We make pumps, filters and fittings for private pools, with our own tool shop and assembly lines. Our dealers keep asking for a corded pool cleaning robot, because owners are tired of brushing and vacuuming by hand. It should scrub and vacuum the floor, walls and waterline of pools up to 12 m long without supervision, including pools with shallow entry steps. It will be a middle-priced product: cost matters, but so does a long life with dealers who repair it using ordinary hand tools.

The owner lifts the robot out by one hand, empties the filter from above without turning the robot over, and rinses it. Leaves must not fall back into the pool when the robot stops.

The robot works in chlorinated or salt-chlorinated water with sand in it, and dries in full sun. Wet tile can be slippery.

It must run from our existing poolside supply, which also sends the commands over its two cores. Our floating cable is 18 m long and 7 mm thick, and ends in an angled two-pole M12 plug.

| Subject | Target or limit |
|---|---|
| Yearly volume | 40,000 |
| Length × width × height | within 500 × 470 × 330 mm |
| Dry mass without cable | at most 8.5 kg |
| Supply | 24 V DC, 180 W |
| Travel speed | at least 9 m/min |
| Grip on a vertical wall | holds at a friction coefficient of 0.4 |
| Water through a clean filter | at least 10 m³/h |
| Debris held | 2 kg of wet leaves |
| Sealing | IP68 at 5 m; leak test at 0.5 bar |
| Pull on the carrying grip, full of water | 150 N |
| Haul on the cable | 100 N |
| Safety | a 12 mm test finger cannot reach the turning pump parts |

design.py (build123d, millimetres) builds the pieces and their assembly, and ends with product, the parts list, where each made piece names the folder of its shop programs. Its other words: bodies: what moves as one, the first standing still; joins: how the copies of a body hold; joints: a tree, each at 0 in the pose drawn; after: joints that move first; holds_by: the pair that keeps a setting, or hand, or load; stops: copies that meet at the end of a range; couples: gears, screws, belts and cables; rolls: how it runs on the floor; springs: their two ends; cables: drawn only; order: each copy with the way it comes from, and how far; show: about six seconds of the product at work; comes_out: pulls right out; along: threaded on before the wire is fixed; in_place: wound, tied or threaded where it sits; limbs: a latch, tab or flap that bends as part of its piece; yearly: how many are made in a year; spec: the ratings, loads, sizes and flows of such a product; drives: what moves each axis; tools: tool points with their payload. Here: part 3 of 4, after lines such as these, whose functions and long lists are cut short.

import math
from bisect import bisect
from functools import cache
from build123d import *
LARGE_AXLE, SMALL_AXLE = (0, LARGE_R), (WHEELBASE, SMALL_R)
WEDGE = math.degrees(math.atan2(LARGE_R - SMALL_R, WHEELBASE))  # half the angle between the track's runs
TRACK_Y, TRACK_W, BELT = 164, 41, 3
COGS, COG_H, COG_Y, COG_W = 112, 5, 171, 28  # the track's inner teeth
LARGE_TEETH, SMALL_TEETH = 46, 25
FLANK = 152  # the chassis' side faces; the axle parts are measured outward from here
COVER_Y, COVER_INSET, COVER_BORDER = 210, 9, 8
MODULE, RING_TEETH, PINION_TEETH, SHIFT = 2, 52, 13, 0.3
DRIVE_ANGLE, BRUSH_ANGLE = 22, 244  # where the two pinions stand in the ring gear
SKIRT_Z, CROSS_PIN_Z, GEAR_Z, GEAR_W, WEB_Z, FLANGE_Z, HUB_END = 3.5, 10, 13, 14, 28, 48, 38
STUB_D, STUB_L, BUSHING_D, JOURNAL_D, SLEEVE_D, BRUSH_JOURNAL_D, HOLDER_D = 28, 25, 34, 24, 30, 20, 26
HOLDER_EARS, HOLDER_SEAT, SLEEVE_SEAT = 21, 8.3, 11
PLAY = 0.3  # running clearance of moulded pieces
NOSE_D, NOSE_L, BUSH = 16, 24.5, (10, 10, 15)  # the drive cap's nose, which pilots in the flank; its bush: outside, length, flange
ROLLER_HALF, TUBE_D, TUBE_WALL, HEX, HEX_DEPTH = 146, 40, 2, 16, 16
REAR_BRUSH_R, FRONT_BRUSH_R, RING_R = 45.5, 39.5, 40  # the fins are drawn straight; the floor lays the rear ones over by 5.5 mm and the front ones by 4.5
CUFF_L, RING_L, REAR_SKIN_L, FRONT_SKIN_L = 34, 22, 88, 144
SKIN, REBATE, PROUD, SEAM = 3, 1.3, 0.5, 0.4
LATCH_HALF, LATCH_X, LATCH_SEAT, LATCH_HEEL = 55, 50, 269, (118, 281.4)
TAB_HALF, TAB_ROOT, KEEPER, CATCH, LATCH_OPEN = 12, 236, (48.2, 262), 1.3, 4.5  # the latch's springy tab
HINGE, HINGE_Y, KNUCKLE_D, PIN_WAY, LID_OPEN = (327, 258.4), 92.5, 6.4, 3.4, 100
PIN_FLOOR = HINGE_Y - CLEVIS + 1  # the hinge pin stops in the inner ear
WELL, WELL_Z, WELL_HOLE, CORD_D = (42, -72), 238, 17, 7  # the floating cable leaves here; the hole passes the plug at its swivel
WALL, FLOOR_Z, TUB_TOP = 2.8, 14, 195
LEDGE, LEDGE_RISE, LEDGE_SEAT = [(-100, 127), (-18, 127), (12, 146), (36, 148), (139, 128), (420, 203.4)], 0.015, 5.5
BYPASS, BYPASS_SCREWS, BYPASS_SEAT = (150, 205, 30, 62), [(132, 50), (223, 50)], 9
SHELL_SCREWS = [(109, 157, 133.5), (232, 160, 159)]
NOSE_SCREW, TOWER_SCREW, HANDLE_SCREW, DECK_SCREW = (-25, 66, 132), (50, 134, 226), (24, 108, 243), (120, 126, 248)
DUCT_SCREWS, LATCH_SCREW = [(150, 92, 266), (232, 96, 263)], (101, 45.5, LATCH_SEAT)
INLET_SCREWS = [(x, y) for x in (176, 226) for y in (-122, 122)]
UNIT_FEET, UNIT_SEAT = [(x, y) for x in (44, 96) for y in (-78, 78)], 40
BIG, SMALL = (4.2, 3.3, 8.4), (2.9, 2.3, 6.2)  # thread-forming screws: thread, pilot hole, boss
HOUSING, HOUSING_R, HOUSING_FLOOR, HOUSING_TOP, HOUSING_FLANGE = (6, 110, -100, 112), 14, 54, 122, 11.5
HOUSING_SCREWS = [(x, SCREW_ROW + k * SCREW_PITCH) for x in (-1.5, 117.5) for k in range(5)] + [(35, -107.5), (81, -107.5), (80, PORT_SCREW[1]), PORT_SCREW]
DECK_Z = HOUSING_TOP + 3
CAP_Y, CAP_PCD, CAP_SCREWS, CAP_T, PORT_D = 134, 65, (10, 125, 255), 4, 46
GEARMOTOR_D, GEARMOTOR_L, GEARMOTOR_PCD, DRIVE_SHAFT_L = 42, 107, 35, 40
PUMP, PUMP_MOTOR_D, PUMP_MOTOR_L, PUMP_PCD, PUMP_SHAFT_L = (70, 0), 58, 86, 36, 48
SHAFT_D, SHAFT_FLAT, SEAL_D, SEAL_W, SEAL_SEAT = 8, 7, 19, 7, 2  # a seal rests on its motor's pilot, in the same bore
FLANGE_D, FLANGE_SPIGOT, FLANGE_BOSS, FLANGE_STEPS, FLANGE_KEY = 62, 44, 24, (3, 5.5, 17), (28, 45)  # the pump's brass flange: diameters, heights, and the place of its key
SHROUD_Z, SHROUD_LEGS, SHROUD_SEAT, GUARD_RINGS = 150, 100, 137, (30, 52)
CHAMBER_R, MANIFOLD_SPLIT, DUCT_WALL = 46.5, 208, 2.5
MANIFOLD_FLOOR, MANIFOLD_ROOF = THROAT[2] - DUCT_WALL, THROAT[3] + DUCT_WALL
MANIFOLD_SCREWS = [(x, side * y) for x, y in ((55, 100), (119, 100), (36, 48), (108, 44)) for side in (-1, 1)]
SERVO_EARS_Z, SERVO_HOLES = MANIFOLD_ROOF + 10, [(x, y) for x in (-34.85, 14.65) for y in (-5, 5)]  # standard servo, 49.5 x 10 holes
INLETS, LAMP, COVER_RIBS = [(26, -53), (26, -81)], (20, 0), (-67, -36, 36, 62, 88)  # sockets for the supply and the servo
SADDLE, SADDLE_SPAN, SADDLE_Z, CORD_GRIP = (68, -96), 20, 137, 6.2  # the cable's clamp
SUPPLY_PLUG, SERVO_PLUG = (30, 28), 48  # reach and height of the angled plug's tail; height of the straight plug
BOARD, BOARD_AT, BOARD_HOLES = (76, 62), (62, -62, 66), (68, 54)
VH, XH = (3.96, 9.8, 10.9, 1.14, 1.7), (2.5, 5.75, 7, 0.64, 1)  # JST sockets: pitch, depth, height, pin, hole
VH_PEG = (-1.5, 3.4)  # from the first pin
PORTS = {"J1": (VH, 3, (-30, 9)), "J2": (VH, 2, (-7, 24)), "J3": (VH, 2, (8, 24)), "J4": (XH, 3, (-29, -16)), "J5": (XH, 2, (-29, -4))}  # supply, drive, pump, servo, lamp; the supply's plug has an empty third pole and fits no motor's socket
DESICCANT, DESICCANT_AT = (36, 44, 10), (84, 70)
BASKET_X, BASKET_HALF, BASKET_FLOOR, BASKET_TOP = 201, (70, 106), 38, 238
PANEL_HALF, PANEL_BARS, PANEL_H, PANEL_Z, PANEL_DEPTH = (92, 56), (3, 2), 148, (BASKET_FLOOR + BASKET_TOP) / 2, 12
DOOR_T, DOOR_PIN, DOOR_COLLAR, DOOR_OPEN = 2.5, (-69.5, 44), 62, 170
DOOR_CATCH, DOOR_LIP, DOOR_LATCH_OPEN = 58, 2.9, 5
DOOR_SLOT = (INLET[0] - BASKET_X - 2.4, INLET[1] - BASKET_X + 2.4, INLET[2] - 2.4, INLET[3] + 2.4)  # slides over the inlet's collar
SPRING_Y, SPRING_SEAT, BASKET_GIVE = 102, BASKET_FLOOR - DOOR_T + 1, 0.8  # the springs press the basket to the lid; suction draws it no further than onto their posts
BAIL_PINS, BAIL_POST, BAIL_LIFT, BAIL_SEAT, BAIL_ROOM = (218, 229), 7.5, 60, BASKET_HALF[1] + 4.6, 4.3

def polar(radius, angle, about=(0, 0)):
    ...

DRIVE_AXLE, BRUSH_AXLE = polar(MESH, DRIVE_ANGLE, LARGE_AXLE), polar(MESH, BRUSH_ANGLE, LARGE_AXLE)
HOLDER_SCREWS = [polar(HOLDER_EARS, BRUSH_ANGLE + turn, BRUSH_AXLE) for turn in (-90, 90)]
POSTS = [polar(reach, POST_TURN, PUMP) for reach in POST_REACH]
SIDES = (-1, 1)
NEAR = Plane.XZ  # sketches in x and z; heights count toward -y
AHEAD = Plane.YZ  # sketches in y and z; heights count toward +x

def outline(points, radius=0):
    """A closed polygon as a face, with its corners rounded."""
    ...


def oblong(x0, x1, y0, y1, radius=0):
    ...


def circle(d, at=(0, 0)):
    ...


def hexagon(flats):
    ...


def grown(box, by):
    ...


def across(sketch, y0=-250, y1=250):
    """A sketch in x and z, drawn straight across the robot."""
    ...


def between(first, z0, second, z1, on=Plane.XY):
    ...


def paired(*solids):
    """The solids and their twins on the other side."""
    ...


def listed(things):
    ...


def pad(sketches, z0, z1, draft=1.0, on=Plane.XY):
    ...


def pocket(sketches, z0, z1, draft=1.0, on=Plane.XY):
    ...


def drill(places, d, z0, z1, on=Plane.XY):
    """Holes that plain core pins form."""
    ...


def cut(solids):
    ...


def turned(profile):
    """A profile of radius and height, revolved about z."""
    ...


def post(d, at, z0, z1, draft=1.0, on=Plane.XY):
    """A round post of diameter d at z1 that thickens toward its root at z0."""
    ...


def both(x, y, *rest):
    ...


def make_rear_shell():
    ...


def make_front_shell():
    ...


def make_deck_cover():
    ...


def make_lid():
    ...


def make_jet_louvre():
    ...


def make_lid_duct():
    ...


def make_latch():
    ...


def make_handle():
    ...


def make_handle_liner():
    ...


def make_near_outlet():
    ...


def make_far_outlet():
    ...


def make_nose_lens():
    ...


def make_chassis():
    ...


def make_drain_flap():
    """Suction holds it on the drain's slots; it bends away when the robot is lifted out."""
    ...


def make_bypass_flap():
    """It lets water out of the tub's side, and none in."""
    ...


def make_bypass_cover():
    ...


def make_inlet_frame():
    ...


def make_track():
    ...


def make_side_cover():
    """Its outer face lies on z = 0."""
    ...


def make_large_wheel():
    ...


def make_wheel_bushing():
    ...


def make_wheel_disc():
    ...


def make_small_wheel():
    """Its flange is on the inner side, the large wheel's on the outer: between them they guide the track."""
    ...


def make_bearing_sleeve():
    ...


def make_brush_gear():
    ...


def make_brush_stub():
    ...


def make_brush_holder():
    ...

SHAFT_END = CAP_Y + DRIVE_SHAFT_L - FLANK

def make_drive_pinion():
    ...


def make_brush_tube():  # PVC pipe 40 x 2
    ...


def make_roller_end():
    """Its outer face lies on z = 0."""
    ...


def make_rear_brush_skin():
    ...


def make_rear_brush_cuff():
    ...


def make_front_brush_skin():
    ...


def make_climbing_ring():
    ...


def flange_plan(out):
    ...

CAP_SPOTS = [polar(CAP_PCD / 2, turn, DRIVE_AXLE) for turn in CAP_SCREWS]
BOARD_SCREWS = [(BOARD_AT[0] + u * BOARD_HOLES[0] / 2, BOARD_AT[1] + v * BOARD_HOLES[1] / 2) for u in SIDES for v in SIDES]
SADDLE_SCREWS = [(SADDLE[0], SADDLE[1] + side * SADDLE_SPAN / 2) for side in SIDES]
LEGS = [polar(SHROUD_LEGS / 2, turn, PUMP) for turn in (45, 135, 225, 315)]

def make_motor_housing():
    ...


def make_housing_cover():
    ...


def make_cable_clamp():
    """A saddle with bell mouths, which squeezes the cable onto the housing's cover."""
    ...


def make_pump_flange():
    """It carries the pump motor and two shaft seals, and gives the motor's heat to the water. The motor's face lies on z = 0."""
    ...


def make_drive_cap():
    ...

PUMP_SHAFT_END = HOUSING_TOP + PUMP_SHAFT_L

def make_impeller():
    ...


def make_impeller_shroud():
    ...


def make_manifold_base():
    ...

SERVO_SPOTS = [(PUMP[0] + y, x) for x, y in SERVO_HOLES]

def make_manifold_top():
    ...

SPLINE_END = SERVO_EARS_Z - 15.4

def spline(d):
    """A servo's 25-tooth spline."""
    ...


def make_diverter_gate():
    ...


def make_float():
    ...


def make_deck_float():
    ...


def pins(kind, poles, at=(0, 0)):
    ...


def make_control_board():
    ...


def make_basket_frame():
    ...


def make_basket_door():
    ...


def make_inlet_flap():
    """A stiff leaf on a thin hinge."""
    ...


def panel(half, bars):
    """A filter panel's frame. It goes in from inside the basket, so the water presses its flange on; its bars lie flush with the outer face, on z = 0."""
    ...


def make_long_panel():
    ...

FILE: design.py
def make_short_panel():
    return panel(PANEL_HALF[1], PANEL_BARS[1])


NET_SEAT = PANEL_Z + PANEL_H / 2 - 0.3


def make_net_frame():
    a, b = BASKET_HALF
    with BuildPart() as part:
        pad(oblong(7 - a, a - 7, 7 - b, b - 7, 3), NET_SEAT, NET_SEAT + 2.5, 0)
        pad(oblong(12.4 - a, a - 12.4, 12.4 - b, b - 12.4, 4), NET_SEAT, NET_SEAT - 14, 1)
        pocket(oblong(14.4 - a, a - 14.4, 14.4 - b, b - 14.4, 2), NET_SEAT + 2.5, NET_SEAT - 14, 1)
        pad([oblong(*sorted((side * (a - 12), side * (a - 9.6))), -15, 15) for side in SIDES], NET_SEAT + 2, BASKET_TOP - SEAM, 0.7)  # grips, which the lid holds down
    return part.part


BAIL_SLOT = oblong(-4, 4, BAIL_PINS[0] - BAIL_LIFT - BAIL_POST / 2 - 0.05, BAIL_PINS[1] + BAIL_POST / 2 + 0.3, 1)


def make_basket_handle():
    b, low, top = BAIL_SEAT + PLAY, BAIL_PINS[0] - BAIL_LIFT - 10, BASKET_TOP - 0.2
    half = [(b + 3.6, top), (b + 3.6, low), (b, low), (b, top - 4), (b - 8.5, top - 4), (b - 18.5, top - 14)]
    hollow = [(b - 12.5, top - 2.5), (b - 12.5, top - 4.5), (b - 19.5, top - 11.5)]  # the bar is an I-beam
    with BuildPart() as part:
        pad(outline(half + [(-y, z) for y, z in half[::-1]]), 0, 8, 0.6, AHEAD)
        pocket(outline(hollow + [(-y, z) for y, z in hollow[::-1]]), 8, 1.2, 1, AHEAD)
        mirror(about=Plane.YZ)
        cut(paired(across(BAIL_SLOT, b - 1, b + 5)))
    return part.part


def make_handle_guide():
    """A plate with two posts, on which the handle slides; the lower post has a peg, the upper one the screw."""
    peg = BAIL_PINS[0] - BAIL_PINS[1]
    with BuildPart() as part:
        pad(oblong(-7, 7, peg - 4.5, 4.5, 2), 0, 2, 0)
        pad([circle(BAIL_POST, (0, y)) for y in (0, peg)], 0, -BAIL_ROOM, 0.6)
        pad(circle(4.9, (0, peg)), -BAIL_ROOM, -BAIL_ROOM - 4, 0.6)
        drill((0, 0), SMALL[0] + 0.3, -BAIL_ROOM, 2)
        pocket(circle(2.6, (0, peg)), 2, -BAIL_ROOM - 2, 0.6)
    return part.part




def screw(d, length, head, tall, tip):
    with BuildPart() as part:
        add(turned([(0, -length), (d / 2 - tip[0], -length), (d / 2, tip[1] - length), (d / 2, 0), (head / 2, 0), (head / 2, 0.55 * tall), (0.32 * head, tall), (0, tall)]))
        pocket([oblong(-0.25 * head, 0.25 * head, -0.06 * head, 0.06 * head), oblong(-0.06 * head, 0.06 * head, -0.25 * head, 0.25 * head)], tall, 0.45 * tall, 0)
    return part.part


@cache
def make_tapping_screw(d, length):
    return screw(d, length, round(1.9 * d, 1), 0.83 * d, (0.4 * d, 0.8 * d))


@cache
def make_machine_screw(d, length):  # ISO 7045
    return screw(d, length, *{3: (5.6, 2.4), 4: (8, 3.1)}[d], (0.11 * d, 0.12 * d))


def make_flange_screw():  # ISO 7380-2 M4 x 10
    with BuildPart() as part:
        add(turned([(0, -10), (1.6, -10), (2, -9.5), (2, 0), (4.7, 0), (4.7, 0.8), (3.6, 0.8), (2, 2.2), (0, 2.2)]))
        pocket(hexagon(2.5), 2.2, 0.7, 0)
    return part.part


def make_pinion_bush():
    """Its flange stands on z = 0."""
    r, (outer, length, flange) = SHAFT_D / 2 + 0.04, BUSH
    with BuildPart() as part:
        add(turned([(r, 1), (flange / 2, 1), (flange / 2, 0), (outer / 2 + 0.03, 0), (outer / 2 + 0.03, 1.5 - length), (outer / 2 - 0.2, 1 - length), (r, 1 - length)]))
    return part.part


@cache
def make_ring(bore, outer, thick):
    with BuildPart() as part:
        add(turned([(bore / 2, 0), (outer / 2, 0), (outer / 2, thick), (bore / 2, thick)]))
    return part.part


@cache
def make_thin_nut(d, flats, thick):  # ISO 4035
    with BuildPart() as part:
        pad(hexagon(flats), 0, thick, 0)
        drill((0, 0), d, 0, thick)
    return part.part


def make_pin(length):  # 3 mm
    with BuildPart() as part:
        add(turned([(0, 0), (1.2, 0), (1.5, 0.3), (1.5, length - 0.3), (1.2, length), (0, length)]))
    return part.part


def motor_body(profile, pcd, start):
    with BuildPart() as part:
        add(turned([(SHAFT_D / 2 + 0.1, 2), (SEAL_D / 2 - 0.03, 2), (SEAL_D / 2 - 0.03, 0), *profile, (0, -15), (SHAFT_D / 2 + 0.1, -15)]))
        drill([polar(pcd / 2, start + 90 * k) for k in range(4)], 4, 0, -8)
    return part.part


def make_gearmotor():
    r, back = GEARMOTOR_D / 2, -GEARMOTOR_L
    return motor_body([(r - 0.5, 0), (r, -0.5), (r, -44), (r - 1, -44), (r - 1, -46), (r - 0.2, -46), (r - 0.2, back + 5), (r - 2, back + 3), (6, back + 3), (6, back), (0, back)], GEARMOTOR_PCD, 45)


def make_pump_motor():
    r, back = PUMP_MOTOR_D / 2, -PUMP_MOTOR_L
    return motor_body([(r - 1, 0), (r, -1), (r, -8), (r - 0.5, -8), (r - 0.5, back + 14), (r, back + 14), (r, back + 4), (r - 2, back + 3), (11, back + 3), (11, back), (0, back)], PUMP_PCD, 0)


def motor_shaft(length):
    """8 mm, with an M4 thread in its end."""
    add(turned([(0, -15), (SHAFT_D / 2, -15), (SHAFT_D / 2, length - 0.5), (SHAFT_D / 2 - 0.5, length), (0, length)]))
    drill((0, 0), 4, length, length - 10)


def make_drive_shaft():
    with BuildPart() as part:
        motor_shaft(DRIVE_SHAFT_L)
        drill((0, FLANK + CROSS_PIN_Z - CAP_Y), 3, -SHAFT_D, SHAFT_D, AHEAD)
    return part.part


def make_pump_shaft():
    with BuildPart() as part:
        motor_shaft(PUMP_SHAFT_L)
        pocket(oblong(SHAFT_FLAT - SHAFT_D / 2, SHAFT_D, -SHAFT_D, SHAFT_D), PUMP_SHAFT_L, PUMP_SHAFT_L - 16, 0)
    return part.part


def make_shaft_seal():
    r, big = SHAFT_D / 2, SEAL_D / 2 + 0.1
    with BuildPart() as part:
        add(turned([(big - 0.4, 0), (big, 0.7), (big, SEAL_W), (big - 1.4, SEAL_W), (big - 1.4, 2), (r + 2, 2), (r + 2.2, 6.4), (r + 1.5, 6.6), (r, 5), (r + 1.2, 2), (r, 0.7), (r + 1.4, 0)]))
    return part.part


def make_o_ring(bore, cord):
    with BuildPart() as part:
        Torus((bore + cord) / 2, cord / 2)
    return part.part


def make_housing_seal():
    """An O-ring as it lies in the housing's groove."""
    path = flange_plan(1.3).outer_wire()
    with BuildPart() as part:
        add(Solid.sweep(Face(Wire.make_circle(1.25, Plane(path @ 0, z_dir=path % 0))), path))
    return part.part


def make_grommet():
    """The deck's floor lies in its groove, under z = 0."""
    bore, neck = CORD_D / 2, WELL_HOLE / 2
    with BuildPart() as part:
        add(turned([(bore, -SKIN - 2.5), (neck - 0.5, -SKIN - 2.5), (neck + 1, -SKIN - 0.6), (neck + 1, -SKIN), (neck, -SKIN), (neck, 0), (neck + 2, 0), (neck + 2, 1.5), (bore + 2, 4), (bore, 4)]))
    return part.part


def make_lamp():  # M8 x 1
    with BuildPart() as part:
        add(turned([(0, -14), (4, -14), (4, 0), (7, 0), (7, 2), (4, 3), (4, 9), (2.5, 12), (0, 12.6)]))
    return part.part


def contacts(poles):
    return [polar(2.4, 360 * k / poles) for k in range(poles)]


def make_connector(poles):  # M12 x 1, keyed; its flange lies behind the panel, under z = 0
    with BuildPart() as part:
        add(turned([(0, -9), (6, -9), (6, -3), (11, -3), (11, 0), (8, 0), (8, 8), (6, 8), (6, 19), (5, 19), (5, 9), (0, 9)]))
        pocket(oblong(7, 9, -8, 8), 0, 8, 0)
        pad([circle(1.6, at) for at in contacts(poles)] + [oblong(-0.8, 0.8, 4, 5.5)], 9, 17, 0)
    return part.part


def cable_plug(poles, top):
    """The coupling nut and insert of an M12 plug, as they sit on the connector."""
    add(turned([(0, 10), (4.9, 10), (4.9, 19), (6, 19), (6, 11), (7.5, 11), (7.5, 22), (6.5, 22), (6.5, top - 2), (4.5, top), (0, top)]))
    pocket([circle(1.6, at) for at in contacts(poles)] + [oblong(-0.9, 0.9, 3.9, 5.2)], 10, 18, 0)


def make_supply_plug():
    reach, z = SUPPLY_PLUG
    with BuildPart() as part:
        cable_plug(2, z + 8)
        add(post(CORD_D + 2.5, (0, z), 0, reach, 2, AHEAD))
    return part.part


def make_servo_lead_plug():
    with BuildPart() as part:
        cable_plug(3, SERVO_PLUG)
    return part.part


def socket_plan(kind, poles, inside):
    half = kind[0] * (poles - 1) / 2 + kind[1] / 2 - kind[0] / 2 + 0.4
    return grown((-half, half, -kind[1] / 2, kind[1] / 2), -inside)


def make_socket(kind, poles):
    _, depth, tall, pin, hole = kind
    with BuildPart() as part:
        pad(oblong(*socket_plan(kind, poles, 0)), 0, tall, 0)
        pocket(oblong(*socket_plan(kind, poles, 0.8)), 2, tall, 0)
        pocket(oblong(-0.7, 0.7, 0, depth), 2, tall, 0)  # keyway
        pocket(oblong(-1.2, 1.2, -depth, 0), 2.5, 4.5, 0)  # window for the plug's barb
        pad([circle(pin, at) for at in pins(kind, poles)], 0, tall - 1, 0)
        pad([circle(hole - 0.1, at) for at in pins(kind, poles)], 0, -3.4, 0)
        if kind == VH:
            pad(Pos(pins(kind, poles)[0]) * circle(1.3, VH_PEG), 0, -2.4, 0)
    return part.part


def make_plug(kind, poles):
    _, depth, tall, pin, _ = kind
    wall = 0.9 - depth / 2
    with BuildPart() as part:
        pad(oblong(*socket_plan(kind, poles, 0.9)), 2, 1.5 * tall, 0)
        pad(oblong(-0.6, 0.6, 0, depth / 2), 2, 1.5 * tall, 0)
        pad(outline([(wall + 0.1, 2.6), (wall + 0.1, 4.45), (wall - 0.45, 4.45)]), -1, 1, 0, AHEAD)
        drill(pins(kind, poles), pin, 2, tall)
    return part.part


def make_servo_case():
    """A standard servo; the underside of its ears lies on z = 0."""
    with BuildPart() as part:
        pad(oblong(-30.3, 10.1, -10, 10, 1), -26.7, 10, 0)
        pad(oblong(-37.35, 17.15, -10, 10, 1.6), 0, 2.5, 0)
        pad([circle(13), circle(10, (-8, 0))], 10, 11.6, 0)
        drill(SERVO_HOLES, 3.4, 0, 2.5)
        drill((0, 0), 6.1, 8, 12)
    return part.part


def make_servo_output():
    with BuildPart() as part:
        pad(circle(5.9), 8, 11.6, 0)
        pad(spline(5.9), 11.6, 15.4, 0)
        drill((0, 0), 3, 15.4, 10)
    return part.part


def make_pleats(half):
    """Pleated filter cloth for a panel."""
    width = half - 2.22
    count = 2 * round(width / 4) * 2
    folds = [(width * (2 * k / count - 1), -0.35 - 8 * (k % 2)) for k in range(count + 1)]
    with BuildPart() as part:
        add(across(outline([(x, z + 0.35) for x, z in folds] + [(x, z - 0.75) for x, z in folds[::-1]]), 2.22 - PANEL_H / 2, PANEL_H / 2 - 2.22))
    return part.part


def make_net():
    """A sleeve of coarse mesh that hangs from its frame."""
    a, b = BASKET_HALF
    top = NET_SEAT - 14
    plan = lambda by: oblong(by - a, a - by, by - b, b - by, 3)
    with BuildPart() as part:
        add(between(plan(13.4), top, plan(16), BASKET_FLOOR + 1))
        cut(between(plan(13.8), top, plan(16.4), BASKET_FLOOR + 1))
    return part.part


def make_basket_spring():
    return make_ring(10.6, 12.6, SPRING_SEAT - FLOOR_Z - WALL)


def make_desiccant():
    with BuildPart() as part:
        Box(*DESICCANT, align=(Align.CENTER, Align.CENTER, Align.MIN))
        fillet(part.edges(), 4)
    return part.part


# Places


def on_axle(side, at, turn=0.0, y=FLANK):
    """The place of an axle part on one side; turn is the angle of its +x from the robot's, toward +z."""
    return Pos(at[0], side * y, at[1]) * Rot(0, -turn, 0) * Rot(-90 * side, 0, 0)


def heads_up(spots, z):
    return [Pos(x, y, z) for x, y, *_ in spots]


def heads_down(spots, z):
    return [Pos(x, y, z) * Rot(180, 0, 0) for x, y, *_ in spots]


def heads_out(spots, y, sides=SIDES):
    return [on_axle(side, at, 0, y) for side in sides for at in spots]


def on_board(port):
    return Pos(*BOARD_AT) * Pos(*PORTS[port][2], 1.6)


RING_TURN = 180 - WEDGE  # a rim tooth stands half a pitch from the track's foremost cog
LARGE_TURN = RING_TURN + 180 / LARGE_TEETH
PINION_TURNS = [angle + (LARGE_TURN - angle) * RING_TEETH / PINION_TEETH for angle in (DRIVE_ANGLE, BRUSH_ANGLE)]
BASKET = Pos(BASKET_X, 0, 0)
PANELS = {"long": [BASKET * Pos(side * BASKET_HALF[0], 0, PANEL_Z) * Rot(0, 0, 90 * side) * Rot(90, 0, 0) for side in SIDES], "short": [on_axle(side, (BASKET_X, PANEL_Z), 0, BASKET_HALF[1]) for side in SIDES]}
DOOR_AXLE = (BASKET_X + DOOR_PIN[0], DOOR_PIN[1])
GUIDE_PLACES = [on_axle(side, (BASKET_X, BAIL_PINS[1]), 90 + 90 * side, BAIL_SEAT + BAIL_ROOM) for side in SIDES]
SERVO = Pos(*PUMP, SERVO_EARS_Z) * Rot(0, 0, 90) * Rot(180, 0, 0)
GEARMOTOR_SCREWS = [polar(GEARMOTOR_PCD / 2, 45 + 90 * k, DRIVE_AXLE) for k in range(4)]
PUMP_SCREWS = [polar(PUMP_PCD / 2, 90 * k, PUMP) for k in range(4)]
BYPASS_PLACES = [Pos(0, -FLANK, 0) * NEAR.location, Pos(BYPASS[0] + BYPASS[1], FLANK, 0) * Rot(0, 0, 180) * NEAR.location]
SUPPLY_INLET, SERVO_INLET = heads_up(INLETS, HOUSING_TOP)
FLANGE_TOP = HOUSING_TOP + FLANGE_STEPS[1]
AXLES = ((SMALL_AXLE, -WEDGE), (BRUSH_AXLE, PINION_TURNS[1]))
# The robot stands as it first meets the floor, on the tips of its straight fins. Its weight then lays them over, and it sinks by WIPE onto its tracks
WIPE = FRONT_BRUSH_R - BRUSH_AXLE[1]
STAND = Pos(0, 0, WIPE)

if __name__ == "__main__":
    big, small, short = make_tapping_screw(BIG[0], 16), make_tapping_screw(SMALL[0], 13), make_tapping_screw(SMALL[0], 9.5)
    stubby, m4, washer = make_tapping_screw(BIG[0], 13), make_machine_screw(4, 10), make_ring(4.9, 8.6, 1)
    track, side_cover, large_wheel, small_wheel, roller_end = make_track(), make_side_cover(), make_large_wheel(), make_small_wheel(), make_roller_end()
    rear_skin, cuff, front_skin, outlet = make_rear_brush_skin(), make_rear_brush_cuff(), make_front_brush_skin(), make_near_outlet()
    assembly = Compound(children=[
        STAND * make_chassis(),  # Chassis-1
        STAND * make_rear_shell(),  # Rear shell-1
        STAND * make_front_shell(),  # Front shell-1
        STAND * make_nose_lens(),  # Nose lens-1
        STAND * make_handle(),  # Handle-1
        STAND * make_handle_liner(),  # Handle liner-1
        STAND * make_deck_cover(),  # Deck cover-1
        STAND * outlet,  # Near outlet-1
        STAND * make_far_outlet(),  # Far outlet-1
        STAND * make_lid(),  # Lid-1
        STAND * make_jet_louvre(),  # Jet louvre-1
        STAND * make_lid_duct(),  # Lid duct-1
        STAND * make_latch(),  # Latch-1
        *[STAND * on_axle(side, HINGE, 0, PIN_FLOOR) * make_pin(12) for side in SIDES],  # Hinge pin
        *[STAND * on_axle(-1, LARGE_AXLE, -WEDGE, -side * (TRACK_Y + TRACK_W / 2)) * track for side in SIDES],  # Track
        *[STAND * on_axle(side, LARGE_AXLE, -WEDGE, COVER_Y) * side_cover for side in SIDES],  # Side cover
        *[STAND * on_axle(side, LARGE_AXLE, LARGE_TURN) * large_wheel for side in SIDES],  # Large wheel
        *[STAND * on_axle(side, LARGE_AXLE) * make_wheel_bushing() for side in SIDES],  # Wheel bushing
        *[STAND * on_axle(side, LARGE_AXLE) * make_wheel_disc() for side in SIDES],  # Wheel disc
        *[STAND * on_axle(side, SMALL_AXLE, -WEDGE) * small_wheel for side in SIDES],  # Small wheel
        *[STAND * on_axle(side, SMALL_AXLE) * make_bearing_sleeve() for side in SIDES],  # Bearing sleeve
        *[STAND * on_axle(1, at, turn, 0) * make_brush_tube() for at, turn in AXLES],  # Brush tube
        *[STAND * on_axle(side, at, turn, ROLLER_HALF) * roller_end for at, turn in AXLES for side in SIDES],  # Roller end
        *[STAND * on_axle(side, SMALL_AXLE, 0, REAR_SKIN_L / 2) * rear_skin for side in SIDES],  # Rear brush skin

        *[STAND * on_axle(side, SMALL_AXLE, 0, REAR_SKIN_L + RING_L / 2) * make_climbing_ring() for side in SIDES],  # Climbing ring
        *[STAND * on_axle(side, SMALL_AXLE, 0, REAR_SKIN_L + RING_L + CUFF_L / 2) * cuff for side in SIDES],  # Rear brush cuff
        *[STAND * on_axle(side, BRUSH_AXLE, 90, FRONT_SKIN_L / 2) * front_skin for side in SIDES],  # Front brush skin
        *[STAND * on_axle(side, BRUSH_AXLE, BRUSH_ANGLE + 90) * make_brush_holder() for side in SIDES],  # Brush holder
        STAND * on_axle(1, BRUSH_AXLE, PINION_TURNS[1]) * make_brush_gear(),  # Brush gear-1
        STAND * on_axle(-1, BRUSH_AXLE, PINION_TURNS[1]) * make_brush_stub(),  # Brush stub-1
        STAND * on_axle(1, DRIVE_AXLE, PINION_TURNS[0]) * make_drive_pinion(),  # Drive pinion-1
        STAND * on_axle(1, DRIVE_AXLE, PINION_TURNS[0], FLANK + CROSS_PIN_Z) * Rot(0, 90, 0) * Pos(0, 0, -8) * make_pin(16),  # Cross pin-1
        STAND * make_drain_flap(),  # Drain flap-1
        STAND * make_inlet_frame(),  # Inlet frame-1
        *[STAND * place * make_bypass_flap() for place in BYPASS_PLACES],  # Bypass flap
        *[STAND * place * make_bypass_cover() for place in BYPASS_PLACES],  # Bypass cover
        *[STAND * place * make_basket_spring() for place in heads_up(both(BASKET_X, SPRING_Y), FLOOR_Z + WALL)],  # Basket spring
        STAND * make_motor_housing(),  # Motor housing-1
        STAND * make_housing_cover(),  # Housing cover-1
        STAND * Pos(0, 0, HOUSING_TOP - 0.95) * make_housing_seal(),  # Housing seal-1
        STAND * on_axle(1, DRIVE_AXLE, 0, CAP_Y) * make_drive_cap(),  # Drive cap-1
        STAND * on_axle(1, DRIVE_AXLE, 0, CAP_Y + 0.75) * make_o_ring(48, 2),  # Cap seal-1
        STAND * on_axle(1, DRIVE_AXLE, 0, CAP_Y + NOSE_L) * make_pinion_bush(),  # Pinion bush-1
        STAND * Pos(*PUMP, HOUSING_TOP) * make_pump_flange(),  # Pump flange-1
        STAND * Pos(*PUMP, DECK_Z - 0.75) * make_o_ring(FLANGE_SPIGOT, 2),  # Flange seal-1
        STAND * on_axle(1, DRIVE_AXLE, 0, CAP_Y) * make_gearmotor(),  # Drive motor-1
        STAND * on_axle(1, DRIVE_AXLE, PINION_TURNS[0], CAP_Y) * make_drive_shaft(),  # Drive shaft-1
        STAND * Pos(*PUMP, HOUSING_TOP) * make_pump_motor(),  # Pump motor-1
        STAND * Pos(*PUMP, HOUSING_TOP) * make_pump_shaft(),  # Pump shaft-1
        *[STAND * place * make_shaft_seal() for place in (on_axle(1, DRIVE_AXLE, 0, CAP_Y + SEAL_SEAT), *[Pos(*PUMP, HOUSING_TOP + SEAL_SEAT + k * SEAL_W) for k in range(2)])],  # Shaft seal
        STAND * Pos(*BOARD_AT) * make_control_board(),  # Control board-1
        STAND * on_board("J1") * make_socket(VH, 3),  # Feed socket-1
        STAND * on_board("J1") * make_plug(VH, 3),  # Feed plug-1
        *[STAND * on_board(port) * make_socket(VH, 2) for port in ("J2", "J3")],  # Power socket
        *[STAND * on_board(port) * make_plug(VH, 2) for port in ("J2", "J3")],  # Power plug
        STAND * on_board("J4") * make_socket(XH, 3),  # Servo socket-1
        STAND * on_board("J4") * make_plug(XH, 3),  # Servo plug-1
        STAND * on_board("J5") * make_socket(XH, 2),  # Lamp socket-1
        STAND * on_board("J5") * make_plug(XH, 2),  # Lamp plug-1
        STAND * Pos(*DESICCANT_AT, HOUSING_FLOOR + 3) * make_desiccant(),  # Desiccant-1
        STAND * Pos(*LAMP, DECK_Z) * make_lamp(),  # Lamp-1
        STAND * Pos(*LAMP, DECK_Z - 0.575) * make_o_ring(8, 1.5),  # Lamp seal-1
        STAND * heads_down([LAMP], HOUSING_TOP)[0] * make_thin_nut(8, 13, 4),  # Lamp nut-1
        STAND * SUPPLY_INLET * make_connector(2),  # Connector-1
        STAND * SERVO_INLET * make_connector(3),  # Servo connector-1
        *[STAND * place * make_o_ring(16, 1.5) for place in heads_up(INLETS, HOUSING_TOP + 0.575)],  # Connector seal
        *[STAND * place * make_thin_nut(16, 20, 4) for place in heads_up(INLETS, DECK_Z)],  # Connector nut
        STAND * SUPPLY_INLET * make_supply_plug(),  # Supply plug-1
        STAND * SERVO_INLET * make_servo_lead_plug(),  # Servo lead plug-1
        STAND * make_cable_clamp(),  # Cable clamp-1
        STAND * Pos(*WELL, WELL_Z) * make_grommet(),  # Grommet-1
        STAND * Pos(*PUMP, 0) * make_impeller(),  # Impeller-1
        STAND * make_impeller_shroud(),  # Impeller shroud-1
        STAND * make_manifold_base(),  # Manifold base-1
        STAND * make_manifold_top(),  # Manifold top-1
        STAND * Pos(*PUMP, 0) * make_diverter_gate(),  # Diverter gate-1
        STAND * SERVO * make_servo_case(),  # Servo-1
        STAND * SERVO * Rot(0, 0, 90) * make_servo_output(),  # Servo output-1
        STAND * make_float(),  # Float-1
        STAND * make_deck_float(),  # Deck float-1
        STAND * BASKET * make_basket_frame(),  # Basket frame-1
        STAND * BASKET * make_basket_door(),  # Basket door-1
        STAND * BASKET * make_basket_handle(),  # Basket handle-1
        *[STAND * place * make_handle_guide() for place in GUIDE_PLACES],  # Handle guide
        *[STAND * place * make_ring(3.2, 6, 3) for place in heads_out([DOOR_AXLE], BASKET_HALF[1] + 6.5)],  # Door bush
        STAND * BASKET * Pos(0, 0, DOOR_COLLAR) * make_inlet_flap(),  # Inlet flap-1
        STAND * BASKET * make_net_frame(),  # Net frame-1
        STAND * BASKET * make_net(),  # Net-1
        *[STAND * place * make_long_panel() for place in PANELS["long"]],  # Long panel
        *[STAND * place * make_short_panel() for place in PANELS["short"]],  # Short panel
        *[STAND * place * Pos(0, 0, -2.01) * make_pleats(PANEL_HALF[0]) for place in PANELS["long"]],  # Long pleats
        *[STAND * place * Pos(0, 0, -2.01) * make_pleats(PANEL_HALF[1]) for place in PANELS["short"]],  # Short pleats
        *[STAND * place * big for x, y, z in SHELL_SCREWS for place in heads_down(both(x, y), z - LEDGE_SEAT)],  # Shell screw
        *[STAND * place * big for place in heads_down(both(*NOSE_SCREW), NOSE_SCREW[2] - LEDGE_SEAT)],  # Nose screw
        *[STAND * place * big for place in heads_down(both(*TOWER_SCREW), TOWER_SCREW[2] - 3)],  # Tower screw
        *[STAND * place * big for place in heads_down(both(*HANDLE_SCREW), HANDLE_SCREW[2] - 3)],  # Handle screw
        *[STAND * place * big for place in heads_up(both(*DECK_SCREW), DECK_SCREW[2] + 2.5)],  # Deck screw
        *[STAND * place * stubby for x, y, z in DUCT_SCREWS for place in heads_down(both(x, y), z - 2.5)],  # Duct screw
        *[STAND * place * short for place in heads_down(both(*LATCH_SCREW), LATCH_SEAT - 2.5)],  # Latch screw
        *[STAND * place * big for place in heads_out([LARGE_AXLE], FLANK + STUB_L + 2.5)],  # Wheel screw
        *[STAND * place * big for place in heads_out([SMALL_AXLE, BRUSH_AXLE], ROLLER_HALF - HEX_DEPTH + 2.5)],  # Roller screw
        *[STAND * place * short for place in heads_out(HOLDER_SCREWS, FLANK + HOLDER_SEAT + 2.5)],  # Holder screw
        *[STAND * place * short for place in heads_out(BYPASS_SCREWS, FLANK + BYPASS_SEAT + 2)],  # Bypass screw
        *[STAND * place * stubby for place in heads_down(INLET_SCREWS, FLOOR_Z - 2.5)],  # Inlet screw
        *[STAND * place * big for place in heads_down(UNIT_FEET, UNIT_SEAT - 3)],  # Unit screw
        *[STAND * place * small for place in heads_up(HOUSING_SCREWS, DECK_Z)],  # Housing screw
        *[STAND * place * small for place in heads_out(CAP_SPOTS, CAP_Y + CAP_T, [1])],  # Cap screw
        *[STAND * place * short for place in heads_up(BOARD_SCREWS, BOARD_AT[2] + 1.6)],  # Board screw
        *[STAND * place * stubby for place in heads_up(LEGS, SHROUD_SEAT + 2.5)],  # Shroud screw
        *[STAND * place * small for place in heads_up(MANIFOLD_SCREWS, MANIFOLD_SPLIT + DUCT_WALL) + heads_up(POSTS, MANIFOLD_FLOOR + DUCT_WALL)],  # Manifold screw
        *[STAND * place * short for place in heads_up(SERVO_SPOTS, SERVO_EARS_Z)],  # Servo screw
        *[STAND * place * short for place in heads_out([DOOR_AXLE], BASKET_HALF[1] + 9.5)],  # Door screw
        *[STAND * place * Pos(0, 0, 2) * small for place in GUIDE_PLACES],  # Guide screw
        *[STAND * place * stubby for place in heads_up(SADDLE_SCREWS, SADDLE_Z + 3)],  # Clamp screw
        *[STAND * place * washer for place in heads_up(PUMP_SCREWS, FLANGE_TOP)],  # Sealing washer
        *[STAND * place * make_machine_screw(4, 12) for place in heads_up(PUMP_SCREWS, FLANGE_TOP + 1)],  # Motor screw
        *[STAND * place * make_ring(4.3, 6, CAP_T) for place in heads_out(GEARMOTOR_SCREWS, CAP_Y, [1])],  # Screw sleeve
        *[STAND * place * make_o_ring(6, 1) for place in heads_out(GEARMOTOR_SCREWS, CAP_Y + CAP_T - 0.375, [1])],  # Screw seal
        *[STAND * place * make_flange_screw() for place in heads_out(GEARMOTOR_SCREWS, CAP_Y + CAP_T, [1])],  # Gear motor screw
        *[STAND * place * m4 for place in heads_out([DRIVE_AXLE], FLANK + SHAFT_END + 2, [1]) + heads_up([PUMP], PUMP_SHAFT_END + 4)],  # Shaft screw
        STAND * heads_down([PUMP], SPLINE_END - 2.5)[0] * make_machine_screw(3, 6),  # Gate screw-1
    ])

BLACK, GREY, DARK, TURQUOISE, SOFT, WHITE = "#0e0f12 plastic", "#d4d3d1 plastic", "#3b3d43 plastic", "#58ccd6 plastic", "#c6c4c0 rubber", "white plastic"
ACETAL, PBT = "acetal (POM)", "PBT-GF30"
MADE = {
    "Chassis": ("ASA", DARK), "Rear shell": ("ASA", BLACK), "Front shell": ("ASA", GREY), "Nose lens": ("PC", GREY), "Handle": ("ASA", "#c3c2c0 plastic"), "Handle liner": ("ASA", "#c3c2c0 plastic"),
    "Deck cover": ("ASA", GREY), "Near outlet": ("ASA", TURQUOISE), "Far outlet": ("ASA", TURQUOISE), "Lid": ("ASA", BLACK), "Jet louvre": ("ASA", TURQUOISE), "Lid duct": ("ABS", BLACK), "Latch": ("ASA", TURQUOISE),
    "Track": ("TPE", SOFT), "Side cover": ("ASA", TURQUOISE), "Large wheel": (ACETAL, "#25272b plastic"), "Wheel bushing": ("HDPE", WHITE), "Wheel disc": (PBT, DARK), "Small wheel": (ACETAL, "#25272b plastic"),
    "Bearing sleeve": ("HDPE", WHITE), "Brush tube": ("PVC", DARK), "Roller end": ("ABS", DARK), "Rear brush skin": ("TPE", SOFT), "Rear brush cuff": ("TPE", SOFT), "Front brush skin": ("TPE", SOFT),
    "Climbing ring": ("foam", "#d9d7d3 rubber"), "Brush holder": (ACETAL, DARK), "Brush gear": (PBT, WHITE), "Brush stub": (PBT, WHITE), "Drive pinion": (PBT, WHITE),  # the rings are PVA sponge, which soaks full
    "Drain flap": ("rubber EPDM", "black rubber"), "Inlet frame": ("PP", DARK), "Bypass flap": ("rubber EPDM", "black rubber"), "Bypass cover": ("PP", DARK),
    "Motor housing": ("PP-GF30", BLACK), "Housing cover": ("PP-GF30", BLACK), "Drive cap": ("PP-GF30", BLACK), "Control board": ("FR4", "green plastic"), "Pump flange": ("brass CW617N", "brass"), "Cable clamp": ("PP-GF30", "yellow plastic"),
    "Impeller": ("PA6-GF30", BLACK), "Impeller shroud": ("ABS", WHITE), "Manifold base": ("ABS", BLACK), "Manifold top": ("ABS", BLACK), "Diverter gate": (ACETAL, BLACK), "Float": ("foam", "white rubber"), "Deck float": ("foam", "white rubber"),  # closed cells
    "Basket frame": ("ABS", WHITE), "Basket door": ("PP", WHITE), "Basket handle": ("ABS", WHITE), "Handle guide": (ACETAL, WHITE), "Inlet flap": ("rubber EPDM", "black rubber"), "Net frame": ("PP", DARK), "Long panel": ("ABS", BLACK), "Short panel": ("ABS", BLACK),
}
TAPPING = {
    "4.2x16": ("Shell", "Nose", "Tower", "Handle", "Deck", "Wheel", "Roller", "Unit"), "4.2x13": ("Duct", "Inlet", "Shroud", "Clamp"), "2.9x13": ("Housing", "Cap", "Manifold", "Guide"),
    "2.9x9.5": ("Latch", "Holder", "Bypass", "Board", "Servo", "Door"),
}
STAINLESS = {"material": "stainless steel 316", "finish": "stainless steel"}
NYLON = {"material": "PA6 and tinned brass", "finish": "white plastic"}
GEARMOTOR = "planetary gear motor 42 mm, brushed, 24 V, 110 rpm, 2.7 N m, 2.8 A, stainless shaft 8 x 40 with cross hole"
PUMP_MOTOR = "brushed DC motor 58 mm, 24 V, 75 W, 2800 rpm, 0.25 N m, 4 A, ball bearings, stainless shaft, polished for lip seals"
SERVO_NAME = "underwater servo, IP68 to 10 m, potted, standard size, metal gears, 5 V, 1 N m"


def thread(d, pitch, at, z0, z1, male=False):
    return {"male": male, "d": d, "pitch": pitch, "from": [*at, z0], "to": [*at, z1]}


def copies(name, *numbers):
    """Name-1 to Name-n, or the copies of those numbers."""
    return [f"{name}-{k}" for k in (range(1, numbers[0] + 1) if len(numbers) == 1 else numbers)]


def put(what, way, travel, **more):
    return {"put": listed(what), "from": list(way), "travel": travel, **more}


def on_both(steps):
    """The same steps on the near side, then on the far one."""
    return [step for k, side in enumerate(SIDES, 1) for step in steps(k, (0, side, 0))]


def point(x, y, z):
    """A point of the robot as it stands."""
    return [x, y, z + WIPE]


def at_axle(at, y=0):
    return point(at[0], y, at[1])


def cable(d, finish, port, *points, aside=0.0):
    """A cable through the points, each with its direction, and down into a plug on the board."""
    end = (on_board(port) * Pos(0, 0, 1.5 * PORTS[port][0][2])).position
    return {"d": d, "finish": finish, "through": [["chassis", point(at[0] + aside, *at[1:]), list(Vector(way).normalized())] for at, way in (*points, (tuple(end), DOWN))]}


def leads(d, port, *points):
    """A red and a black core side by side."""
    return [cable(d, f"{colour} plastic", port, *points, aside=side * pins(*PORTS[port][:2])[-1][0]) for colour, side in zip(("red", "black"), SIDES)]


def wet_cable(d, finish, *points):
    return {"d": d, "finish": finish, "through": [["chassis", point(*at), list(Vector(way).normalized())] for at, way in points]}


def behind(k):
    """The back of a connector, in the dry."""
    return (*INLETS[k], HOUSING_TOP - 9), DOWN


UP, DOWN, FAR = (0, 0, 1), (0, 0, -1), (0, 1, 0)
CONNECTOR = {"material": "PA6", "finish": "black plastic", "grams": 12, "threads": [thread(16, 1.5, (0, 0), 0, 8, True), thread(12, 1, (0, 0), 8, 19, True)]}
CABLE_PLUG = {"material": "PA6", "finish": "black plastic", "grams": 12, "threads": [thread(12, 1, (0, 0), 11, 19)]}
OPENED, BASKET_OUT, FLAP_OPEN = {"latch": LATCH_OPEN, "lid": LID_OPEN}, 400, 70
PLUGS = [(f"{name} socket-{k}", f"{name} plug-{k}") for name, count in (("Feed", 1), ("Power", 2), ("Servo", 1), ("Lamp", 1)) for k in range(1, count + 1)]

product = {
    "name": "Corded pool cleaning robot",
    "yearly": 40000,
    "pieces": {
        **{name: {"folder": name.lower().replace(" ", "_"), "material": material, "finish": finish} for name, (material, finish) in MADE.items()},
        **{f"{name} screw": {"bought": f"TAPPING {size}", **STAINLESS} for size, names in TAPPING.items() for name in names},
        "Motor screw": {"bought": "ISO7045 M4x12", **STAINLESS},  # all four with a patch of thread locker
        "Gear motor screw": {"bought": "button head screw with collar, ISO 7380-2, M4 x 10", **STAINLESS, "grams": 1.5, "threads": [thread(4, 0.7, (0, 0), 0, -10, True)]},
        "Shaft screw": {"bought": "ISO7045 M4x10", **STAINLESS},
        "Gate screw": {"bought": "ISO7045 M3x6", **STAINLESS},
        "Hinge pin": {"bought": "coiled spring pin 3 x 12, light duty, ISO 8751, 3.2 when free", **STAINLESS, "grams": 0.3},
        "Cross pin": {"bought": "ISO2338 3x16", **STAINLESS},
        "Door bush": {"bought": "round spacer M3 x 3, bore 3.2, outside 6", **STAINLESS, "grams": 0.5},
        "Sealing washer": {"bought": "bonded seal M4, 4.9 x 8.6 x 1, stainless ring with EPDM lip", **STAINLESS, "grams": 0.3},
        "Screw sleeve": {"bought": "round spacer M4 x 4, bore 4.3, outside 6", **STAINLESS, "grams": 0.4},
        "Pinion bush": {"bought": "flanged plain bearing 8 x 10 x 10, ISO 3547, polymer for use under water", "material": "PPS-GF40", "finish": "grey plastic", "grams": 0.7},
        **{f"{name} socket": {"bought": f"JST VH header B{poles}P-VH-FB-B, 250 V 10 A", **NYLON, "grams": 1} for name, poles in (("Feed", 3), ("Power", 2))},
        **{f"{name} plug": {"bought": f"JST VH plug VHR-{poles}N with crimped contacts, 10 A", **NYLON, "grams": 1} for name, poles in (("Feed", 3), ("Power", 2))},
        **{f"{name} socket": {"bought": f"JST XH header B{poles}B-XH-A, 3 A", **NYLON, "grams": 0.4} for name, poles in (("Servo", 3), ("Lamp", 2))},
        **{f"{name} plug": {"bought": f"JST XH plug XHP-{poles} with crimped contacts, 3 A", **NYLON, "grams": 0.4} for name, poles in (("Servo", 3), ("Lamp", 2))},
        "Lamp": {"bought": "panel indicator lamp M8 x 1, blue LED, 5 V 20 mA, IP68", "material": "PC", "finish": "blue plastic", "grams": 3, "threads": [thread(8, 1, (0, 0), 0, -14, True)]},
        "Lamp seal": {"bought": "ORING 8x1.5", "material": "rubber EPDM"},
        "Lamp nut": {"bought": "ISO4035 M8x1"},
        "Connector": {"bought": "panel connector M12, 2 poles, keyed, 63 V 12 A, IP68, rear mounting M16 x 1.5, potted, with leads", **CONNECTOR},
        "Servo connector": {"bought": "panel connector M12, 3 poles, keyed, 63 V 4 A, IP68, rear mounting M16 x 1.5, potted, with leads", **CONNECTOR},
        "Connector nut": {"bought": "locknut M16 x 1.5, 20 x 4, nylon", "material": "PA6", "finish": "black plastic", "grams": 1, "threads": [thread(16, 1.5, (0, 0), 0, 4)]},
        "Supply plug": {"bought": "angled cable plug M12, 2 poles, 63 V 12 A, IP68, moulded on the floating cable", **CABLE_PLUG},
        "Servo lead plug": {"bought": "cable plug M12, 3 poles, 63 V 4 A, IP68, moulded on the servo's lead", **CABLE_PLUG},
        "Grommet": {"bought": "slit rubber grommet, hole 17, panel 3, cable 7", "material": "rubber EPDM", "finish": "black rubber", "grams": 2},
        "Drive motor": {"bought": GEARMOTOR, "material": "steel and zinc", "finish": "steel", "grams": 660, "threads": [thread(4, 0.7, polar(GEARMOTOR_PCD / 2, 45 + 90 * k), 0, -8) for k in range(4)]},
        "Drive shaft": {"bought": GEARMOTOR, **STAINLESS, "grams": 18, "threads": [thread(4, 0.7, (0, 0), DRIVE_SHAFT_L, DRIVE_SHAFT_L - 10)]},
        "Pump motor": {"bought": PUMP_MOTOR, "material": "zinc steel", "finish": "grey zinc steel", "grams": 850, "threads": [thread(4, 0.7, polar(PUMP_PCD / 2, 90 * k), 0, -8) for k in range(4)]},
        "Pump shaft": {"bought": PUMP_MOTOR, **STAINLESS, "grams": 24, "threads": [thread(4, 0.7, (0, 0), PUMP_SHAFT_L, PUMP_SHAFT_L - 10)]},
        "Servo": {"bought": SERVO_NAME, "material": "PA6-GF30", "finish": "black plastic", "grams": 54},
        "Servo output": {"bought": SERVO_NAME, **STAINLESS, "grams": 1.5, "threads": [thread(3, 0.5, (0, 0), 15.4, 10)]},
        "Shaft seal": {"bought": "rotary shaft seal 8 x 19 x 7, pressure type for 2 bar, twin lip, NBR, stainless spring, packed with grease", "material": "rubber NBR", "finish": "black rubber", "grams": 2},
        "Housing seal": {"bought": "O-ring 190 x 2.5, EPDM", "material": "rubber EPDM", "finish": "black rubber", "grams": 3.5},
        **{f"{name} seal": {"bought": f"ORING {size}", "material": "rubber EPDM"} for name, size in (("Cap", "48x2"), ("Flange", "44x2"), ("Connector", "16x1.5"), ("Screw", "6x1"))},
        "Basket spring": {"bought": "compression spring 1 x 12.6 x 34 free length, 5 coils", "material": "stainless spring steel 301", "finish": "stainless steel", "grams": 1.5},
        "Desiccant": {"bought": "silica gel bag 10 g", "material": "fabric", "finish": "beige paper", "grams": 10},
        "Net": {"bought": "polypropylene mesh sleeve, 0.5 mm openings", "material": "fabric", "finish": "white fabric", "grams": 15},
        "Long pleats": {"bought": "pleated polyester filter medium 180 x 144 x 9", "material": "fabric", "finish": "white fabric", "grams": 22},
        "Short pleats": {"bought": "pleated polyester filter medium 108 x 144 x 9", "material": "fabric", "finish": "white fabric", "grams": 13},
    },
    "bodies": {
        "chassis": ["Chassis-1"],
        "drive pinion": ["Drive shaft-1", "Cross pin-1", "Drive pinion-1", "Shaft screw-1"],
        "near wheel": ["Large wheel-1"],
        "far wheel": ["Large wheel-2"],
        "rear brush": ["Brush tube-1", *copies("Roller end", 1, 2), *copies("Roller screw", 1, 3), *[copy for name in ("Small wheel", "Rear brush skin", "Climbing ring", "Rear brush cuff") for copy in copies(name, 2)]],
        "active brush": ["Brush tube-2", *copies("Roller end", 3, 4), *copies("Roller screw", 2, 4), *copies("Front brush skin", 2), "Brush gear-1", "Brush stub-1"],
        "impeller": ["Pump shaft-1", "Impeller-1", "Shaft screw-2"],
        "gate": ["Servo output-1", "Diverter gate-1", "Gate screw-1"],
        "lid": ["Lid-1", "Jet louvre-1", "Lid duct-1", "Latch-1", *copies("Duct screw", 4), *copies("Latch screw", 2)],
        "basket": ["Basket frame-1", "Net frame-1", "Net-1", *[copy for name in ("Long panel", "Short panel", "Long pleats", "Short pleats", "Door bush", "Door screw", "Guide screw", "Handle guide") for copy in copies(name, 2)]],
        "basket door": ["Basket door-1", "Inlet flap-1"],
        "basket handle": ["Basket handle-1"],
    },
    "joins": [  # welds are ultrasonic
        ["Handle liner-1", "Handle-1", "weld"], ["Nose lens-1", "Front shell-1", "weld"], ["Jet louvre-1", "Lid-1", "weld"], ["Net-1", "Net frame-1", "weld"], ["Net frame-1", "Long panel-1", "rests"], ["Net frame-1", "Long panel-2", "rests"],
        ["Near outlet-1", "Front shell-1", "snap"], ["Far outlet-1", "Front shell-1", "snap"], ["Drain flap-1", "Chassis-1", "snap"], ["Inlet flap-1", "Basket door-1", "snap"],
        ["Shaft seal-1", "Drive cap-1", "press"], *[[seal, "Pump flange-1", "press"] for seal in copies("Shaft seal", 2, 3)], ["Pinion bush-1", "Drive cap-1", "press"], ["Grommet-1", "Deck cover-1", "snap"], ["Desiccant-1", "Motor housing-1", "press"],
        *[join for socket, plug in PLUGS for join in ([socket, "Control board-1", "solder"], [plug, socket, "snap"])],
        *[[f"Roller end-{k}", f"Brush tube-{(k + 1) // 2}", "glue"] for k in range(1, 5)],
        *[join for k in (1, 2) for join in (
            [f"Hinge pin-{k}", "Rear shell-1", "press"], [f"Side cover-{k}", "Chassis-1", "snap"], [f"Bearing sleeve-{k}", "Chassis-1", "press"], [f"Basket spring-{k}", "Chassis-1", "press"], [f"Front brush skin-{k}", "Brush tube-2", "press"],
            *[[f"{name}-{k}", "Brush tube-1", "press"] for name in ("Rear brush skin", "Climbing ring", "Rear brush cuff")],
            *[join for size in ("Long", "Short") for join in ([f"{size} panel-{k}", "Basket frame-1", "snap"], [f"{size} pleats-{k}", f"{size} panel-{k}", "glue"])],
        )],
    ],
    "joints": [
        {"name": "drive", "type": "hinge", "on": "chassis", "moves": "drive pinion", "at": at_axle(DRIVE_AXLE, CAP_Y), "axis": [0, -1, 0]},
        {"name": "far wheel", "type": "hinge", "on": "chassis", "moves": "far wheel", "at": at_axle(LARGE_AXLE, COG_Y), "axis": [0, -1, 0]},
        {"name": "rear brush", "type": "hinge", "on": "chassis", "moves": "rear brush", "at": at_axle(SMALL_AXLE), "axis": [0, -1, 0]},
        {"name": "near wheel", "type": "hinge", "on": "chassis", "moves": "near wheel", "at": at_axle(LARGE_AXLE, -COG_Y), "axis": [0, -1, 0]},
        {"name": "active brush", "type": "hinge", "on": "chassis", "moves": "active brush", "at": at_axle(BRUSH_AXLE), "axis": [0, -1, 0]},
        {"name": "impeller", "type": "hinge", "on": "chassis", "moves": "impeller", "at": point(*PUMP, HOUSING_TOP), "axis": [0, 0, 1]},
        {"name": "diverter", "type": "hinge", "on": "chassis", "moves": "gate", "at": point(*PUMP, MANIFOLD_ROOF), "axis": [0, 0, 1], "range": [-90, 90]},
        {"name": "lid", "type": "hinge", "on": "chassis", "moves": "lid", "at": at_axle(HINGE), "axis": [0, 1, 0], "range": [0, LID_OPEN], "after": {"latch": LATCH_OPEN}, "holds_by": "hand"},
        {"name": "basket", "type": "slide", "on": "chassis", "moves": "basket", "at": point(BASKET_X, 0, BASKET_FLOOR), "axis": [0, 0, 1], "range": [-BASKET_GIVE, BASKET_OUT], "after": OPENED, "comes_out": True, "holds_by": "hand"},
        {"name": "basket door", "type": "hinge", "on": "basket", "moves": "basket door", "at": at_axle(DOOR_AXLE), "axis": [0, 1, 0], "range": [0, DOOR_OPEN], "after": {**OPENED, "basket": BASKET_OUT, "door latch": DOOR_LATCH_OPEN}, "holds_by": "hand"},
        {"name": "basket handle", "type": "slide", "on": "basket", "moves": "basket handle", "at": point(BASKET_X, 0, BAIL_PINS[1]), "axis": [0, 0, 1], "range": [0, BAIL_LIFT], "after": OPENED, "holds_by": "hand"},
    ],
    "limbs": [  # the drain flap and the bypass flaps bend open too, by about 10 degrees
        {"name": "latch", "of": "Latch-1", "box": [[KEEPER[0] - 3, -TAB_HALF - 0.5, TAB_ROOT + 2], [LATCH_X + 3, TAB_HALF + 0.5, KEEPER[1] + 16]], "at": point(LATCH_X + 1.1, 0, TAB_ROOT), "axis": [0, 1, 0], "range": [0, LATCH_OPEN]},
        {"name": "door latch", "of": "Basket door-1", "box": [[BASKET_HALF[0], -TAB_HALF - 1, BASKET_FLOOR + 2], [BASKET_HALF[0] + 9, TAB_HALF + 1, DOOR_CATCH + 15]], "at": point(BASKET_X + BASKET_HALF[0] + 1.8, 0, BASKET_FLOOR), "axis": [0, 1, 0], "range": [0, DOOR_LATCH_OPEN]},
        {"name": "inlet flap", "of": "Inlet flap-1", "box": [[DOOR_SLOT[0] + 3, -90, -1], [DOOR_SLOT[1] + 4, 90, 4]], "at": point(BASKET_X + DOOR_SLOT[0] + 1.5, 0, DOOR_COLLAR + 0.6), "axis": [0, -1, 0], "range": [0, FLAP_OPEN]},
    ],
    "springs": [{"copy": f"Basket spring-{k}", "from": ["chassis", point(x, y, FLOOR_Z + WALL)], "to": ["basket door", point(x, y, SPRING_SEAT)]} for k, (x, y) in enumerate(both(BASKET_X, SPRING_Y), 1)],
    "stops": [
        {"joint": "lid", "at": 0, "between": ["Lid-1", "Rear shell-1"]}, {"joint": "lid", "at": LID_OPEN, "between": ["Lid-1", "Rear shell-1"]},
        {"joint": "basket", "at": -BASKET_GIVE, "between": ["Basket door-1", "Chassis-1"]},
        {"joint": "basket door", "at": 0, "between": ["Basket door-1", "Basket frame-1"]}, {"joint": "basket door", "at": DOOR_OPEN, "between": ["Basket door-1", "Basket frame-1"]},
        {"joint": "basket handle", "at": 0, "between": ["Basket handle-1", "Handle guide-1"]}, {"joint": "basket handle", "at": BAIL_LIFT, "between": ["Basket handle-1", "Handle guide-1"]},
    ],
    "couples": [
        {"follows": "far wheel", "drive": "drive", "ratio": PINION_TEETH / RING_TEETH, "between": ["Large wheel-2", "Drive pinion-1"]},
        {"follows": "active brush", "drive": "far wheel", "ratio": RING_TEETH / PINION_TEETH, "between": ["Brush gear-1", "Large wheel-2"]},
        {"follows": "rear brush", "drive": "far wheel", "between": ["Small wheel-2", "Large wheel-2"], "belt": "Track-2"},
        {"follows": "near wheel", "drive": "rear brush", "between": ["Large wheel-1", "Small wheel-1"], "belt": "Track-1"},
    ],
    "drives": [
        {"joint": "drive", "by": ["Drive motor-1", "Drive shaft-1"], "rated": 2.7, "peak": 3.2, "speed": 660},
        {"joint": "impeller", "by": ["Pump motor-1", "Pump shaft-1"], "rated": 0.25, "peak": 0.3, "speed": 16800},
        {"joint": "diverter", "by": ["Servo-1", "Servo output-1"], "rated": 0.33, "peak": 1, "speed": 350},
    ],
    "rolls": {"along": [-1, 0, 0], "wheels": [["rear brush", *copies("Climbing ring", 2)]], "driven_by": "rear brush"},  # it runs on its tracks, at 11 m a minute; the rings turn with them
    "tools": [{"on": "Basket door-1", "at": point(BASKET_X, 0, BASKET_FLOOR), "payload_kg": 2}],  # 4 litres of wet leaves
    # Rails: 24 V, 7.5 A, from the poolside supply (180 W; its button starts and stops the robot, and its commands ride on the two cores),
    #   by the floating cable, the connector in the housing's cover and two 1 mm2 cores to J1. A 5 A fuse feeds the pump, a 4 A fuse all else;
    #   +5V, 3 A, from a TPS5430; +3V3, 0.1 A, from an AMS1117. The gate moves only while the drive draws under 3 A, which keeps the sum at 7.5 A.
    # Drive motor, 1 A running and 3.3 A at the bridge's limit: DRV8874, whose current output shows a jam, J2, two 1 mm2 cores. Pump motor, 4 A: BSC028N06 with a 10 milliohm shunt, J3, two 1 mm2 cores.
    # Servo, 5 V 1.5 A behind a resettable fuse, with its own potentiometer: pulse output of the controller, J4, servo connector, three-core cable. Lamp, 5 V 20 mA: BSS138, J5, two cores.
    # Tilt and heading: LSM6DS3 on the board. No brake, encoder or fan: the pump motor's heat leaves by its brass flange, the rest by the wetted housing.
    # The floating cable is drawn as far as the deck; from there it runs 18 m, by its swivel, to the supply.
    "cables": [
        wet_cable(CORD_D, "blue rubber", ((INLETS[0][0] + SUPPLY_PLUG[0], INLETS[0][1], HOUSING_TOP + SUPPLY_PLUG[1]), (1, 0, 0)), ((84, INLETS[0][1], 149), (1, 0, -0.1)), ((106, -74.5, 143), (0, -1, -0.2)),
                  ((84, SADDLE[1], SADDLE_Z), (-1, 0, 0)), ((SADDLE[0] - 5, SADDLE[1], SADDLE_Z), (-1, 0, 0)), ((40, -91, 161), (0, 0.3, 1)), ((*WELL, WELL_Z - 14), UP), ((*WELL, WELL_Z + 14), UP)),
        wet_cable(4, "black rubber", ((PUMP[0], -30.3, SERVO_EARS_Z + 20), (0, -1, 0)), ((84, -72, 248), (0.3, -1, -0.3)), ((72, -112, 236), (-0.8, -0.5, -0.3)), ((38, -108, 214), (-0.5, 0.5, -0.7)), ((*INLETS[1], HOUSING_TOP + SERVO_PLUG), DOWN)),
        *leads(2.2, "J1", behind(0)),
        cable(4, "black rubber", "J4", behind(1)),
        *leads(2.2, "J2", ((DRIVE_AXLE[0] - 6, CAP_Y - GEARMOTOR_L + 3, DRIVE_AXLE[1] + 12), (0, -1, 0)), ((33, -8, 101), (0.3, -1, 0.1)), ((45, -29, 101), (0.7, -1, -0.2))),
        *leads(2.2, "J3", ((PUMP[0], 0.5 - PUMP_MOTOR_D / 2, HOUSING_TOP - 19), (0, -1, 0)), ((76, -77, 107), (0.1, -1, 0)), ((79, -89, 96), DOWN), ((82, -77, 85), FAR), ((73, -49, 95), (-0.3, 1, 0))),
        *leads(1.3, "J5", ((*LAMP, DECK_Z - 14), DOWN), ((19, 14, 88), DOWN), ((20, -2, 73), (0, -1, 0)), ((19, -30, 90), (0, -1, 0.4)), ((21, -52, 90), (0.3, -1, 0))),
    ],
    "order": [
        {"put": ["Chassis-1"]},
        put("Drain flap-1", DOWN, 100),
        put("Inlet frame-1", DOWN, 20), put(copies("Inlet screw", 4), DOWN, 20),
        put(copies("Basket spring", 2), UP, 190),
        {"group": "drive", "steps": [
            {"put": ["Drive cap-1"]}, put("Shaft seal-1", (0, -1, 0), 15), put("Pinion bush-1", FAR, 15), put(["Drive motor-1", "Drive shaft-1"], (0, -1, 0), 50),
            put(copies("Screw sleeve", 4), FAR, 40), put(copies("Screw seal", 4), FAR, 40), put(copies("Gear motor screw", 4), FAR, 50), put("Cap seal-1", (0, -1, 0), 115),
        ]},
        {"group": "pump", "steps": [
            {"put": ["Housing cover-1"]}, put("Flange seal-1", UP, 20), put("Pump flange-1", UP, 20), put(["Pump motor-1", "Pump shaft-1"], DOWN, 60), put(copies("Sealing washer", 4), UP, 50), put(copies("Motor screw", 4), UP, 60),
            put("Shaft seal-2", UP, 50), put("Shaft seal-3", UP, 50), put("Lamp seal-1", UP, 25), put("Lamp-1", UP, 40), put("Lamp nut-1", DOWN, 95),
            put(copies("Connector seal", 2), DOWN, 95), put(["Connector-1", "Servo connector-1"], DOWN, 110), put(copies("Connector nut", 2), UP, 50),
        ]},
        {"group": "manifold", "steps": [
            {"put": ["Manifold top-1"]}, put(["Servo-1", "Servo output-1"], UP, 25), put(copies("Servo screw", 4), UP, 45), put("Diverter gate-1", DOWN, 25), put("Gate screw-1", DOWN, 35),
            put("Manifold base-1", DOWN, 25), put(copies("Manifold screw", 8), UP, 40), put("Deck float-1", UP, 45),
        ]},
        {"group": "board", "steps": [{"put": ["Control board-1"]}, put([socket for socket, _ in PLUGS], UP, 10)]},
